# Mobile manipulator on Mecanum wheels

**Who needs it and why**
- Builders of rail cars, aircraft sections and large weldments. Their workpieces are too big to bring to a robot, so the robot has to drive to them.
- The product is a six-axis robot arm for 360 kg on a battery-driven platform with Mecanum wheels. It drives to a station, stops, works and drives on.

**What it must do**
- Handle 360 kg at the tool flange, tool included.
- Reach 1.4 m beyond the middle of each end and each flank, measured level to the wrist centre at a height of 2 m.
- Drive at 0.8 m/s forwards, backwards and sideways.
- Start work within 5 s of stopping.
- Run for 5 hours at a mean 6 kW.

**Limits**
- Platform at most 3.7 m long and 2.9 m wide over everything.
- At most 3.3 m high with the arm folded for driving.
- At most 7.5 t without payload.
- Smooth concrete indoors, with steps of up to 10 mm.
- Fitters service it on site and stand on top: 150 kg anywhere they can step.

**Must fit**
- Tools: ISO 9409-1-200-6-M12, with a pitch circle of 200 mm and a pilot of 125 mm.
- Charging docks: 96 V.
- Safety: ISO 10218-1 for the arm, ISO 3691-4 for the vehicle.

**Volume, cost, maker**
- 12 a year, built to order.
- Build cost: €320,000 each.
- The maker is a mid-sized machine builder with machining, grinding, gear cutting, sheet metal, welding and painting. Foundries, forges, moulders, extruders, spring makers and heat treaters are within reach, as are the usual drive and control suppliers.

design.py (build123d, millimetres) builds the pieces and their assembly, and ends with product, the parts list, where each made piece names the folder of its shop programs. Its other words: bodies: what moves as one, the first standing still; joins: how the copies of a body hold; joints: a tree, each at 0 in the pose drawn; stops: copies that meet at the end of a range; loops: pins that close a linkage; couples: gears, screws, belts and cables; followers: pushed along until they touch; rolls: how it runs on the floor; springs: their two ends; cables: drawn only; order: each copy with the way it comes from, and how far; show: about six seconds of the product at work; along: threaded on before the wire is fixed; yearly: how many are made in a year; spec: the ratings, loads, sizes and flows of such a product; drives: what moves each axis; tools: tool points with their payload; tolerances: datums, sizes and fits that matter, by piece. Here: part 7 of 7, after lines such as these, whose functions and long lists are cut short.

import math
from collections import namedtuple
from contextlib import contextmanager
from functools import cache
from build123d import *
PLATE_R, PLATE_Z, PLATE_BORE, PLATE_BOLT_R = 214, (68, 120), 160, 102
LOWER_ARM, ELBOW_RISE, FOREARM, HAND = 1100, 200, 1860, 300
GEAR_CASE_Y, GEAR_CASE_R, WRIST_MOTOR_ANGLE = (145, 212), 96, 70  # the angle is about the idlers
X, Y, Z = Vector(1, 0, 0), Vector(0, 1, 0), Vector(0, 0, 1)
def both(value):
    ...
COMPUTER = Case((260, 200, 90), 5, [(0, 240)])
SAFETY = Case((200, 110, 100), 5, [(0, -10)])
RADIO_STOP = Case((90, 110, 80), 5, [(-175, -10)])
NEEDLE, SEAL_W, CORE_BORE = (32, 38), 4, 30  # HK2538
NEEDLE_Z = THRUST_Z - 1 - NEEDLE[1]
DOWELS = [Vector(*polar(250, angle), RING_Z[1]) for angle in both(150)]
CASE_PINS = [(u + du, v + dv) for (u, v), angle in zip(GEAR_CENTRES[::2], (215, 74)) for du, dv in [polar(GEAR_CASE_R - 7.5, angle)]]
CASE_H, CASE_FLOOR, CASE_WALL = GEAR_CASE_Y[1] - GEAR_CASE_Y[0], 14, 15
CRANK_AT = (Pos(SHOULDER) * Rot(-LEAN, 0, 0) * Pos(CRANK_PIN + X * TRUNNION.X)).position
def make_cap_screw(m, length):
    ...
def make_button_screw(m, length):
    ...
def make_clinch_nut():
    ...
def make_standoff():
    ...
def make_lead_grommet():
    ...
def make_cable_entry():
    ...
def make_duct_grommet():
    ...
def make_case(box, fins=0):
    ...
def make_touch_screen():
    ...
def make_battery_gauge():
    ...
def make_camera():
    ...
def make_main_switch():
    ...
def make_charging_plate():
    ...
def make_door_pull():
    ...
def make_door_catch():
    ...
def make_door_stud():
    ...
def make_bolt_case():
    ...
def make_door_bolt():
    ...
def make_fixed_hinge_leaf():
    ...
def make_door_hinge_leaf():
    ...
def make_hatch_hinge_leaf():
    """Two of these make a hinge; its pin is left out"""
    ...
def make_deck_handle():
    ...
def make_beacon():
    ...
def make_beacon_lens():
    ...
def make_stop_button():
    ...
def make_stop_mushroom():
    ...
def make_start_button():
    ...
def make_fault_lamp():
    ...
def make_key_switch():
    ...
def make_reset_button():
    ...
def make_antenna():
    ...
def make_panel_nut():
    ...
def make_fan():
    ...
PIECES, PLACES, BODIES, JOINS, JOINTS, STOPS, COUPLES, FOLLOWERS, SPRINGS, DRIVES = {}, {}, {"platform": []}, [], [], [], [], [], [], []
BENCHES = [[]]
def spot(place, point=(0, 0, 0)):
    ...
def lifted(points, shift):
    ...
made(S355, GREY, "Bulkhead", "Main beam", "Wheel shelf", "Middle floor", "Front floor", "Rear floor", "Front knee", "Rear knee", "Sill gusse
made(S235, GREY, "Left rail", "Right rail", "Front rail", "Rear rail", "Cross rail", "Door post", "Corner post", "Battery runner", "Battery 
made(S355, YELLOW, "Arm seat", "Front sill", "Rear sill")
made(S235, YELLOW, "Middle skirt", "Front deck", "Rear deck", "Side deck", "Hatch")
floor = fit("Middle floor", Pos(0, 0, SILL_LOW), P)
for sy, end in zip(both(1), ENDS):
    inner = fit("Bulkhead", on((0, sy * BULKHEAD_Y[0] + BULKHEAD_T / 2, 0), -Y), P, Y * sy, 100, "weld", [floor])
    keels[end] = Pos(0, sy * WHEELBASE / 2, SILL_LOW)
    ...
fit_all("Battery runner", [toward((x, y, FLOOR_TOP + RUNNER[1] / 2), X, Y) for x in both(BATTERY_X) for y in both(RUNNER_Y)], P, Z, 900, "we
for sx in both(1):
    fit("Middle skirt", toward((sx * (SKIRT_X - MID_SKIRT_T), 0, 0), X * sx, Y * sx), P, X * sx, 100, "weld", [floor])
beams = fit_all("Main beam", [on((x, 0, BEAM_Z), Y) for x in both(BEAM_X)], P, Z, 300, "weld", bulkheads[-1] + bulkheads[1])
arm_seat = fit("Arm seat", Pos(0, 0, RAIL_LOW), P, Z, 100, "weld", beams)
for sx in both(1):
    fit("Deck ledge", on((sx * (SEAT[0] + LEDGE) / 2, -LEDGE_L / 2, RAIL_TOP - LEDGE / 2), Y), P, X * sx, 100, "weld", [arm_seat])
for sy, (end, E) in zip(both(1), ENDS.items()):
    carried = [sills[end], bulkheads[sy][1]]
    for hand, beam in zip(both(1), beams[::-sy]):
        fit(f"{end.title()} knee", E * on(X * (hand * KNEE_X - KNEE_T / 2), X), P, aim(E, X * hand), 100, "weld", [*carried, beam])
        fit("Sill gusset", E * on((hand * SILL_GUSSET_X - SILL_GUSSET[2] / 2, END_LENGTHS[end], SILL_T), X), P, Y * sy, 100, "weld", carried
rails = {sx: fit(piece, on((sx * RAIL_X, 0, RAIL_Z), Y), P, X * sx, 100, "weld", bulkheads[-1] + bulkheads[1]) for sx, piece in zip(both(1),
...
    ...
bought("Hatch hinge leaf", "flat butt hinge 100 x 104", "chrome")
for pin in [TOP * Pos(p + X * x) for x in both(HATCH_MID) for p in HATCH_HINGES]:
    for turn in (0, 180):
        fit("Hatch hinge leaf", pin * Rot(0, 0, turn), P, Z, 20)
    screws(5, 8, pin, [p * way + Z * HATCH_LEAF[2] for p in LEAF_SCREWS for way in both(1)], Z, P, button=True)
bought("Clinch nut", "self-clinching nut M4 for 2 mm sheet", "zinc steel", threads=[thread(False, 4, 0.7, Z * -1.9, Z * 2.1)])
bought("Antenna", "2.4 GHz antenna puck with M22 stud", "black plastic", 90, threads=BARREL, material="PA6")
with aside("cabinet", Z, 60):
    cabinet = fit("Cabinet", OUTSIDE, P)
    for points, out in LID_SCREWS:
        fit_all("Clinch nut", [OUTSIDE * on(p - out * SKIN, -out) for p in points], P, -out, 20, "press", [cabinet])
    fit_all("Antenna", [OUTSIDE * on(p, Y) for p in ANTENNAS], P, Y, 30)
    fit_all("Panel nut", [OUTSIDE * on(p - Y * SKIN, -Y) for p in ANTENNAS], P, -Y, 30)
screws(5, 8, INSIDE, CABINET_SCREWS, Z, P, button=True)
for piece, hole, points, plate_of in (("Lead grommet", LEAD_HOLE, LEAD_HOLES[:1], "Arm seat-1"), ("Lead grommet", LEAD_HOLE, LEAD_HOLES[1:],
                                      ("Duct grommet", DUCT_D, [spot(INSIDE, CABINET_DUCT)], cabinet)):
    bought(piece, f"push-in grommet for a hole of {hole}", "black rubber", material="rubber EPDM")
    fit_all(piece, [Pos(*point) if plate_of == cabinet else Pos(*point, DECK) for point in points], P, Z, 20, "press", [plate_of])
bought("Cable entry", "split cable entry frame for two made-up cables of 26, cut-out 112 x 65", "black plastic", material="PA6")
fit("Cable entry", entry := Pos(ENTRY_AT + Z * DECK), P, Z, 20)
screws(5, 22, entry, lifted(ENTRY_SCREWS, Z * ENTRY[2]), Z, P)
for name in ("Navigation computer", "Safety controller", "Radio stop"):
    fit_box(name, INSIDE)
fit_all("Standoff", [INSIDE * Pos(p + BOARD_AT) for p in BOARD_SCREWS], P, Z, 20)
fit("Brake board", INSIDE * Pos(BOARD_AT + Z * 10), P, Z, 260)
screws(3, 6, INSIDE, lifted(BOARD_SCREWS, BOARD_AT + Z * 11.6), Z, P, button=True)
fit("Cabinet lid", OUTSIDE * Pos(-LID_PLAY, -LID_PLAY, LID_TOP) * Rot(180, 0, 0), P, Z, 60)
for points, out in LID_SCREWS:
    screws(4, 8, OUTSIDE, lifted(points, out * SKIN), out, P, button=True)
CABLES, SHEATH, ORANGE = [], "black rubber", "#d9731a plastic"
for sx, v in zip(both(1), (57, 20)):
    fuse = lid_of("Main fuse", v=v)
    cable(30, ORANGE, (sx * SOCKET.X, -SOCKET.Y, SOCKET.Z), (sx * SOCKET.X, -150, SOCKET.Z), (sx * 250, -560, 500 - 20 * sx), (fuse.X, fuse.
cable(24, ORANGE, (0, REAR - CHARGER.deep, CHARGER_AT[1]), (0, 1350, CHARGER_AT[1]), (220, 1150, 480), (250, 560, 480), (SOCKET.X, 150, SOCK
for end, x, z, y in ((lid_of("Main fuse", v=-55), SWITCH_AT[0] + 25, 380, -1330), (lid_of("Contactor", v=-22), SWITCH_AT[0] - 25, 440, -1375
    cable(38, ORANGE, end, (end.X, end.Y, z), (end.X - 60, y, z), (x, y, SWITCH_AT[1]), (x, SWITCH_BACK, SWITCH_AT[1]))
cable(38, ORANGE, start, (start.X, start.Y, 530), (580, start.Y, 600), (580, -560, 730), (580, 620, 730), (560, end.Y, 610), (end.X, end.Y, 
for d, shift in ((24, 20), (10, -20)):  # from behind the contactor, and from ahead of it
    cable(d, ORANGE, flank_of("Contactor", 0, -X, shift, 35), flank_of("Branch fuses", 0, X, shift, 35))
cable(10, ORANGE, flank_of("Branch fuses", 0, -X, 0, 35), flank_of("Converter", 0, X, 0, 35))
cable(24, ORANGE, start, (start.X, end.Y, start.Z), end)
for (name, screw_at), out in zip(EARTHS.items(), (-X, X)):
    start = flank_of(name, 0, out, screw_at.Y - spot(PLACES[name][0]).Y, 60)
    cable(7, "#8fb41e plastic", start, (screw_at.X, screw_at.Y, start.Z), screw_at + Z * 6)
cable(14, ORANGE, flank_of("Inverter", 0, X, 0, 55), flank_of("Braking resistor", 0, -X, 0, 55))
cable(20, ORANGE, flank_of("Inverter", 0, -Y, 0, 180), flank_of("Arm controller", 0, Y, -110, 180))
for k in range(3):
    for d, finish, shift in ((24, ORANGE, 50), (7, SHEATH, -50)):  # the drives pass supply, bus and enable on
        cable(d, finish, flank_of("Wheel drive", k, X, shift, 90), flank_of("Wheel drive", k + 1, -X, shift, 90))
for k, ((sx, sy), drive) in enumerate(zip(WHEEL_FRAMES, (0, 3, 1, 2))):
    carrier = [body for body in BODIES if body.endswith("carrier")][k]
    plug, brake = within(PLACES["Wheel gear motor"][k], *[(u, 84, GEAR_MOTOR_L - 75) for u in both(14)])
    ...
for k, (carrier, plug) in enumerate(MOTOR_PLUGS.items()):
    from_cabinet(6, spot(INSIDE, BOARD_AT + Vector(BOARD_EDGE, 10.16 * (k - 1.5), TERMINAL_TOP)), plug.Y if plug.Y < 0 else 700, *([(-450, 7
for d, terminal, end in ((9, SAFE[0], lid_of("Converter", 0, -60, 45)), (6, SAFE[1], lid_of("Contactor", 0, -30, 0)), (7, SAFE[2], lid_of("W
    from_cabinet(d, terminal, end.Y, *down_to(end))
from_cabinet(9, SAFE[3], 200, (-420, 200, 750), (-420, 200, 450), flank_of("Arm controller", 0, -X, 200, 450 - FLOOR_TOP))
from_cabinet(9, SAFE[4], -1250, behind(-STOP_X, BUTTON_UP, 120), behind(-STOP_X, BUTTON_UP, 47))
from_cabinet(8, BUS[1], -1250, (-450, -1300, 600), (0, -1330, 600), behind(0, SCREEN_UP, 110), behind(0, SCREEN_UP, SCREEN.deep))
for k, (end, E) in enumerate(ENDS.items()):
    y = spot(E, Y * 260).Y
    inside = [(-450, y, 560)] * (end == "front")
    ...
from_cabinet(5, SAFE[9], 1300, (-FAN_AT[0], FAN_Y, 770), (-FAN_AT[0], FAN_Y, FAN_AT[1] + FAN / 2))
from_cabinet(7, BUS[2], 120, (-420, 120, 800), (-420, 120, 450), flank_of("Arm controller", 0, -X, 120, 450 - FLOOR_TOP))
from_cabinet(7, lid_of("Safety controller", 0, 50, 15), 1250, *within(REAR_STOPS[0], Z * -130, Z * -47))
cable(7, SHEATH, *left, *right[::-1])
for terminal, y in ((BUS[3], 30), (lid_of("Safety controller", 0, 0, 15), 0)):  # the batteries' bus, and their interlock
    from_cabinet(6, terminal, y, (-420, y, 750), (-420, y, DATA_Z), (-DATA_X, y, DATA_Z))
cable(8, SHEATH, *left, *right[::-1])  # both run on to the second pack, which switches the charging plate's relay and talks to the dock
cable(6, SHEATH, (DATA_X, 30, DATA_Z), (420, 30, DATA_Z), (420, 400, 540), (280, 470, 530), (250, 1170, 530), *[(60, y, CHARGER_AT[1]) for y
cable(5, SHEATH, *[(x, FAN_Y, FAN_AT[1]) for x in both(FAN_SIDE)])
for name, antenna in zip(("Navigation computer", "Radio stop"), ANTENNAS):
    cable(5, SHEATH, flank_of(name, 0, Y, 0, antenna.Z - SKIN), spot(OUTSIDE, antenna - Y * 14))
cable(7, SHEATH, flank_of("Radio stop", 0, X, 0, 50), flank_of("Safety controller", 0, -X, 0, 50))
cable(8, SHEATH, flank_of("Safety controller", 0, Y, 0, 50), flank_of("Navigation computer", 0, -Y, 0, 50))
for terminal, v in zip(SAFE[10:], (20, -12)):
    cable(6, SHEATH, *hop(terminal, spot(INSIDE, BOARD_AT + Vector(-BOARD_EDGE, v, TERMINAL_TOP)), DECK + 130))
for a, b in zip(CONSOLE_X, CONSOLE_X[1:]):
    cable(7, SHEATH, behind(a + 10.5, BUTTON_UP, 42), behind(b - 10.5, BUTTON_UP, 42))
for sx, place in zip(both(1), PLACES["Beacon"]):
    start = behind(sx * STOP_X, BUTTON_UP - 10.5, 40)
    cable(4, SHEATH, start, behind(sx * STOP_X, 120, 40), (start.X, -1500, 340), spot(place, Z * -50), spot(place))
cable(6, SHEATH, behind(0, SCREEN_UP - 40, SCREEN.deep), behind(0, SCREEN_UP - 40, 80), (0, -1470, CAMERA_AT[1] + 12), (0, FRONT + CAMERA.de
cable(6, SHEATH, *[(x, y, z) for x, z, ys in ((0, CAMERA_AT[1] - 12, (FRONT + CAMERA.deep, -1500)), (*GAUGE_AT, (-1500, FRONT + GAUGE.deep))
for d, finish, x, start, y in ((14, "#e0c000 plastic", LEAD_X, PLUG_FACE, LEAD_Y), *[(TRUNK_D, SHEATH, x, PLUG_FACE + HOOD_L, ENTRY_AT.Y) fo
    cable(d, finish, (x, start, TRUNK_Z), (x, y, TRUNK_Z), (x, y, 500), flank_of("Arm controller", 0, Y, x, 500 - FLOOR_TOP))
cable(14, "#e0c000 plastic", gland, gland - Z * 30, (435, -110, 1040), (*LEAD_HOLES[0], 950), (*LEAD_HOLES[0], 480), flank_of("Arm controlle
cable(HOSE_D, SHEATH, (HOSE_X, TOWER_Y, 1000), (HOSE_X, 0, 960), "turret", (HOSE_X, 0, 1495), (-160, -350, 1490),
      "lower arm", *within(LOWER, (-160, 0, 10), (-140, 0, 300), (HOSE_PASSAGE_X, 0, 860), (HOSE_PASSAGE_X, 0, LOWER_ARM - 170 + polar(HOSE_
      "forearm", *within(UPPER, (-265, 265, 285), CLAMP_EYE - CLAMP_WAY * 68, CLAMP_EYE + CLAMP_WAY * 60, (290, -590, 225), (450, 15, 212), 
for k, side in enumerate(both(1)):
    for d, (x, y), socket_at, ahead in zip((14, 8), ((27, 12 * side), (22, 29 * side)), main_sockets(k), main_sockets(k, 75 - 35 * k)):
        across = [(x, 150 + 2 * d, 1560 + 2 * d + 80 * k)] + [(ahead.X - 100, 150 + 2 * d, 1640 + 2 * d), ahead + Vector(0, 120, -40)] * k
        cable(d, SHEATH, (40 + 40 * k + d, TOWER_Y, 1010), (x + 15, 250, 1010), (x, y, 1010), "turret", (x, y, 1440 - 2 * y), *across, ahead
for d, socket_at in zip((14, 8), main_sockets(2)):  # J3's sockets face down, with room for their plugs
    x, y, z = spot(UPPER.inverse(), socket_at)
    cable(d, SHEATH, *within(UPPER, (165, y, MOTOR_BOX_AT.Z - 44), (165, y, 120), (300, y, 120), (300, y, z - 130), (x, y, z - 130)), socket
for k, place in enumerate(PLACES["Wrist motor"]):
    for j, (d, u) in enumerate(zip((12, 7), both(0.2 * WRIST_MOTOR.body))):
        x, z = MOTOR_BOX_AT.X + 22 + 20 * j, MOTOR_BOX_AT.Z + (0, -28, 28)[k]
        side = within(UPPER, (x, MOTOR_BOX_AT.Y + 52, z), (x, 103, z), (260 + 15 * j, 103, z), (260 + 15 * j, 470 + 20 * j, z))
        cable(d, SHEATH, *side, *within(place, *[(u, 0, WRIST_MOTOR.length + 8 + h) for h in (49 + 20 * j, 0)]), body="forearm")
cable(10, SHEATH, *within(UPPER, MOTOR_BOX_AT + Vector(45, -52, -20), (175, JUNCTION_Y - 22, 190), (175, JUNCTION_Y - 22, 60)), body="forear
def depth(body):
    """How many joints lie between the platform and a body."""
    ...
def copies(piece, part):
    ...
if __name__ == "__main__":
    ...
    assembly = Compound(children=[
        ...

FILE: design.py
        *copies("Fixed hinge leaf", make_fixed_hinge_leaf()),  # Fixed hinge leaf
        *copies("Door hinge leaf", make_door_hinge_leaf()),  # Door hinge leaf
        *copies("Door pull", make_door_pull()),  # Door pull
        *copies("Door catch", make_door_catch()),  # Door catch
        *copies("Door stud", make_door_stud()),  # Door stud
        *copies("Bolt case", make_bolt_case()),  # Bolt case
        *copies("Door bolt", make_door_bolt()),  # Door bolt
        *copies("Charging plate", make_charging_plate()),  # Charging plate
        *copies("Fan", make_fan()),  # Fan
        *copies("Beacon", make_beacon()),  # Beacon
        *copies("Beacon lens", make_beacon_lens()),  # Beacon lens
        *copies("Battery gauge", make_battery_gauge()),  # Battery gauge
        *copies("Camera", make_camera()),  # Camera
        *copies("Main switch", make_main_switch()),  # Main switch
        *copies("Touch screen", make_touch_screen()),  # Touch screen
        *copies("Stop button", make_stop_button()),  # Stop button
        *copies("Stop mushroom", make_stop_mushroom()),  # Stop mushroom
        *copies("Start button", make_start_button()),  # Start button
        *copies("Fault lamp", make_fault_lamp()),  # Fault lamp
        *copies("Key switch", make_key_switch()),  # Key switch
        *copies("Reset button", make_reset_button()),  # Reset button
        *copies("Panel nut", make_panel_nut()),  # Panel nut
        *copies("Deck handle", make_deck_handle()),  # Deck handle
        *copies("Hatch hinge leaf", make_hatch_hinge_leaf()),  # Hatch hinge leaf
        *copies("Clinch nut", make_clinch_nut()),  # Clinch nut
        *copies("Antenna", make_antenna()),  # Antenna
        *copies("Lead grommet", make_lead_grommet()),  # Lead grommet
        *copies("Duct grommet", make_duct_grommet()),  # Duct grommet
        *copies("Cable entry", make_cable_entry()),  # Cable entry
        *copies("Navigation computer", make_case(COMPUTER, 8)),  # Navigation computer
        *copies("Safety controller", make_case(SAFETY, 0)),  # Safety controller
        *copies("Radio stop", make_case(RADIO_STOP)),  # Radio stop
        *copies("Standoff", make_standoff()),  # Standoff
        *copies("Cap screw M14x45", make_cap_screw(14, 45)),  # Cap screw M14x45
        *copies("Cap screw M12x30", make_cap_screw(12, 30)),  # Cap screw M12x30
        *copies("Cap screw M10x30", make_cap_screw(10, 30)),  # Cap screw M10x30
        *copies("Cap screw M20x250", make_cap_screw(20, 250)),  # Cap screw M20x250
        *copies("Cap screw M12x60", make_cap_screw(12, 60)),  # Cap screw M12x60
        *copies("Cap screw M16x45", make_cap_screw(16, 45)),  # Cap screw M16x45
        *copies("Cap screw M20x45", make_cap_screw(20, 45)),  # Cap screw M20x45
        *copies("Cap screw M6x8", make_cap_screw(6, 8)),  # Cap screw M6x8
        *copies("Cap screw M8x12", make_cap_screw(8, 12)),  # Cap screw M8x12
        *copies("Cap screw M8x70", make_cap_screw(8, 70)),  # Cap screw M8x70
        *copies("Cap screw M6x12", make_cap_screw(6, 12)),  # Cap screw M6x12
        *copies("Cap screw M8x20", make_cap_screw(8, 20)),  # Cap screw M8x20
        *copies("Cap screw M16x65", make_cap_screw(16, 65)),  # Cap screw M16x65
        *copies("Cap screw M16x80", make_cap_screw(16, 80)),  # Cap screw M16x80
        *copies("Painted screw M16x50", make_cap_screw(16, 50)),  # Painted screw M16x50
        *copies("Cap screw M16x35", make_cap_screw(16, 35)),  # Cap screw M16x35
        *copies("Cap screw M12x55", make_cap_screw(12, 55)),  # Cap screw M12x55
        *copies("Cap screw M12x40", make_cap_screw(12, 40)),  # Cap screw M12x40
        *copies("Cap screw M16x160", make_cap_screw(16, 160)),  # Cap screw M16x160
        *copies("Cap screw M16x90", make_cap_screw(16, 90)),  # Cap screw M16x90
        *copies("Painted screw M6x22", make_cap_screw(6, 22)),  # Painted screw M6x22
        *copies("Painted screw M12x40", make_cap_screw(12, 40)),  # Painted screw M12x40
        *copies("Painted screw M8x25", make_cap_screw(8, 25)),  # Painted screw M8x25
        *copies("Painted screw M12x80", make_cap_screw(12, 80)),  # Painted screw M12x80
        *copies("Painted screw M12x45", make_cap_screw(12, 45)),  # Painted screw M12x45
        *copies("Cap screw M10x70", make_cap_screw(10, 70)),  # Cap screw M10x70
        *copies("Cap screw M5x20", make_cap_screw(5, 20)),  # Cap screw M5x20
        *copies("Cap screw M12x80", make_cap_screw(12, 80)),  # Cap screw M12x80
        *copies("Painted screw M10x50", make_cap_screw(10, 50)),  # Painted screw M10x50
        *copies("Painted screw M12x12", make_cap_screw(12, 12)),  # Painted screw M12x12
        *copies("Button screw M6x16", make_button_screw(6, 16)),  # Button screw M6x16
        *copies("Cap screw M6x45", make_cap_screw(6, 45)),  # Cap screw M6x45
        *copies("Painted screw M10x45", make_cap_screw(10, 45)),  # Painted screw M10x45
        *copies("Painted screw M12x50", make_cap_screw(12, 50)),  # Painted screw M12x50
        *copies("Cap screw M8x25", make_cap_screw(8, 25)),  # Cap screw M8x25
        *copies("Cap screw M8x80", make_cap_screw(8, 80)),  # Cap screw M8x80
        *copies("Painted screw M6x55", make_cap_screw(6, 55)),  # Painted screw M6x55
        *copies("Cap screw M6x16", make_cap_screw(6, 16)),  # Cap screw M6x16
        *copies("Painted screw M12x150", make_cap_screw(12, 150)),  # Painted screw M12x150
        *copies("Cap screw M8x16", make_cap_screw(8, 16)),  # Cap screw M8x16
        *copies("Cap screw M24x110", make_cap_screw(24, 110)),  # Cap screw M24x110
        *copies("Button screw M6x12", make_button_screw(6, 12)),  # Button screw M6x12
        *copies("Cap screw M6x50", make_cap_screw(6, 50)),  # Cap screw M6x50
        *copies("Button screw M4x6", make_button_screw(4, 6)),  # Button screw M4x6
        *copies("Button screw M6x8", make_button_screw(6, 8)),  # Button screw M6x8
        *copies("Button screw M4x8", make_button_screw(4, 8)),  # Button screw M4x8
        *copies("Button screw M4x12", make_button_screw(4, 12)),  # Button screw M4x12
        *copies("Button screw M5x8", make_button_screw(5, 8)),  # Button screw M5x8
        *copies("Cap screw M5x22", make_cap_screw(5, 22)),  # Cap screw M5x22
        *copies("Cap screw M5x12", make_cap_screw(5, 12)),  # Cap screw M5x12
        *copies("Button screw M3x6", make_button_screw(3, 6)),  # Button screw M3x6
    ])

product = {
    "name": "Mecanum wheel mobile manipulator",
    "yearly": 12,
    "pieces": PIECES,
    "bodies": BODIES,
    "joins": JOINS,
    "joints": sorted(JOINTS, key=lambda joint: depth(joint["moves"])),
    "stops": STOPS,
    "loops": [{"between": ["balancer rod", "lower arm"], "at": CRANK_AT, "axis": X}],
    "couples": COUPLES,
    "followers": FOLLOWERS,
    "springs": SPRINGS,
    # The platform has no jacks, so the arm controller's safety functions hold flange and elbow to 2 m/s and 2.5 m/s2, and J1 to 15 deg/s in its last 20 degrees, on two channels that also cut its torque at the end:
    # an axis has its full speed only with the arm drawn in. With 360 kg, 31 kN m hold the ballasted platform down in the worst pose, and 20 are left in a controlled stop.
    # If the power fails in that pose, the brakes alone stop the arm with 28: the far wheels go light while they bite. Their 13.2 kN m of yaw stay
    # under the 20 that the wheels hold. It drives only with the arm folded.
    "drives": sorted(DRIVES, key=lambda drive: drive["joint"]),
    "rolls": {"along": -Y, "wheels": WHEELS},  # it also runs sideways and turns on the spot
    "tools": [{"on": "Tool flange-1", "at": spot(YOKE, Y * -HAND), "payload_kg": 360}],
    "tolerances": {piece: {"general": "ISO 2768-mK", "features": [{"at": point, "size": "H7", "position": 0.04} for point in pin_holes]}
                   for piece, pin_holes in (("Swing ring", lifted(DOWELS, Z * -10)), ("Turret", lifted(DOWELS, Z * 10)),
                                            ("Elbow", [Vector(x, GEAR_CASE_Y[0] - 5, z) for x, z in CASE_PINS]), ("Gear case", [Vector(u, v, CASE_H - 5) for u, v in CASE_PINS]),
                                            ("Wheel hub", [Vector(PLATE_BOLT_R, 0, PLATE_Z[0] - 6) * s for s in both(1)]),
                                            *[(f"{hand} hand wheel plate", [Vector(PLATE_BOLT_R, 0, PLATE_Z[0] + 10)]) for hand in ("Right", "Left")])}
    | {"Roller core": {"general": "ISO 2768-mK", "features": [{"at": Z * z, "size": [-0.008, 0.008]} for z in both(NEEDLE_Z + NEEDLE[1] / 2)]}},
    "cables": CABLES,
    "order": BENCHES[0],
    "show": [{"move": {"roll": 700}, "seconds": 1.5},
             {"move": {"J1": 70, "J2": 70, "J3": 75, "J5": -10}, "seconds": 2},
             {"move": {"J2": 88, "J3": 70, "J4": 40, "J5": -35, "J6": 180}, "seconds": 1.2},
             {"move": {"J1": -40, "J2": 30, "J3": 40, "J4": -40, "J5": -60, "J6": -180}, "seconds": 2},
             {"move": {"J1": 0, "J2": 0, "J3": 0, "J4": 0, "J5": 0, "J6": 0}, "seconds": 1.3}],
    "spec": {"grams": 6900000, "volts": 96, "watts": 6000, "run_hours": 5, "mates": [["Tool flange-1", "PCD 200"]]},
}
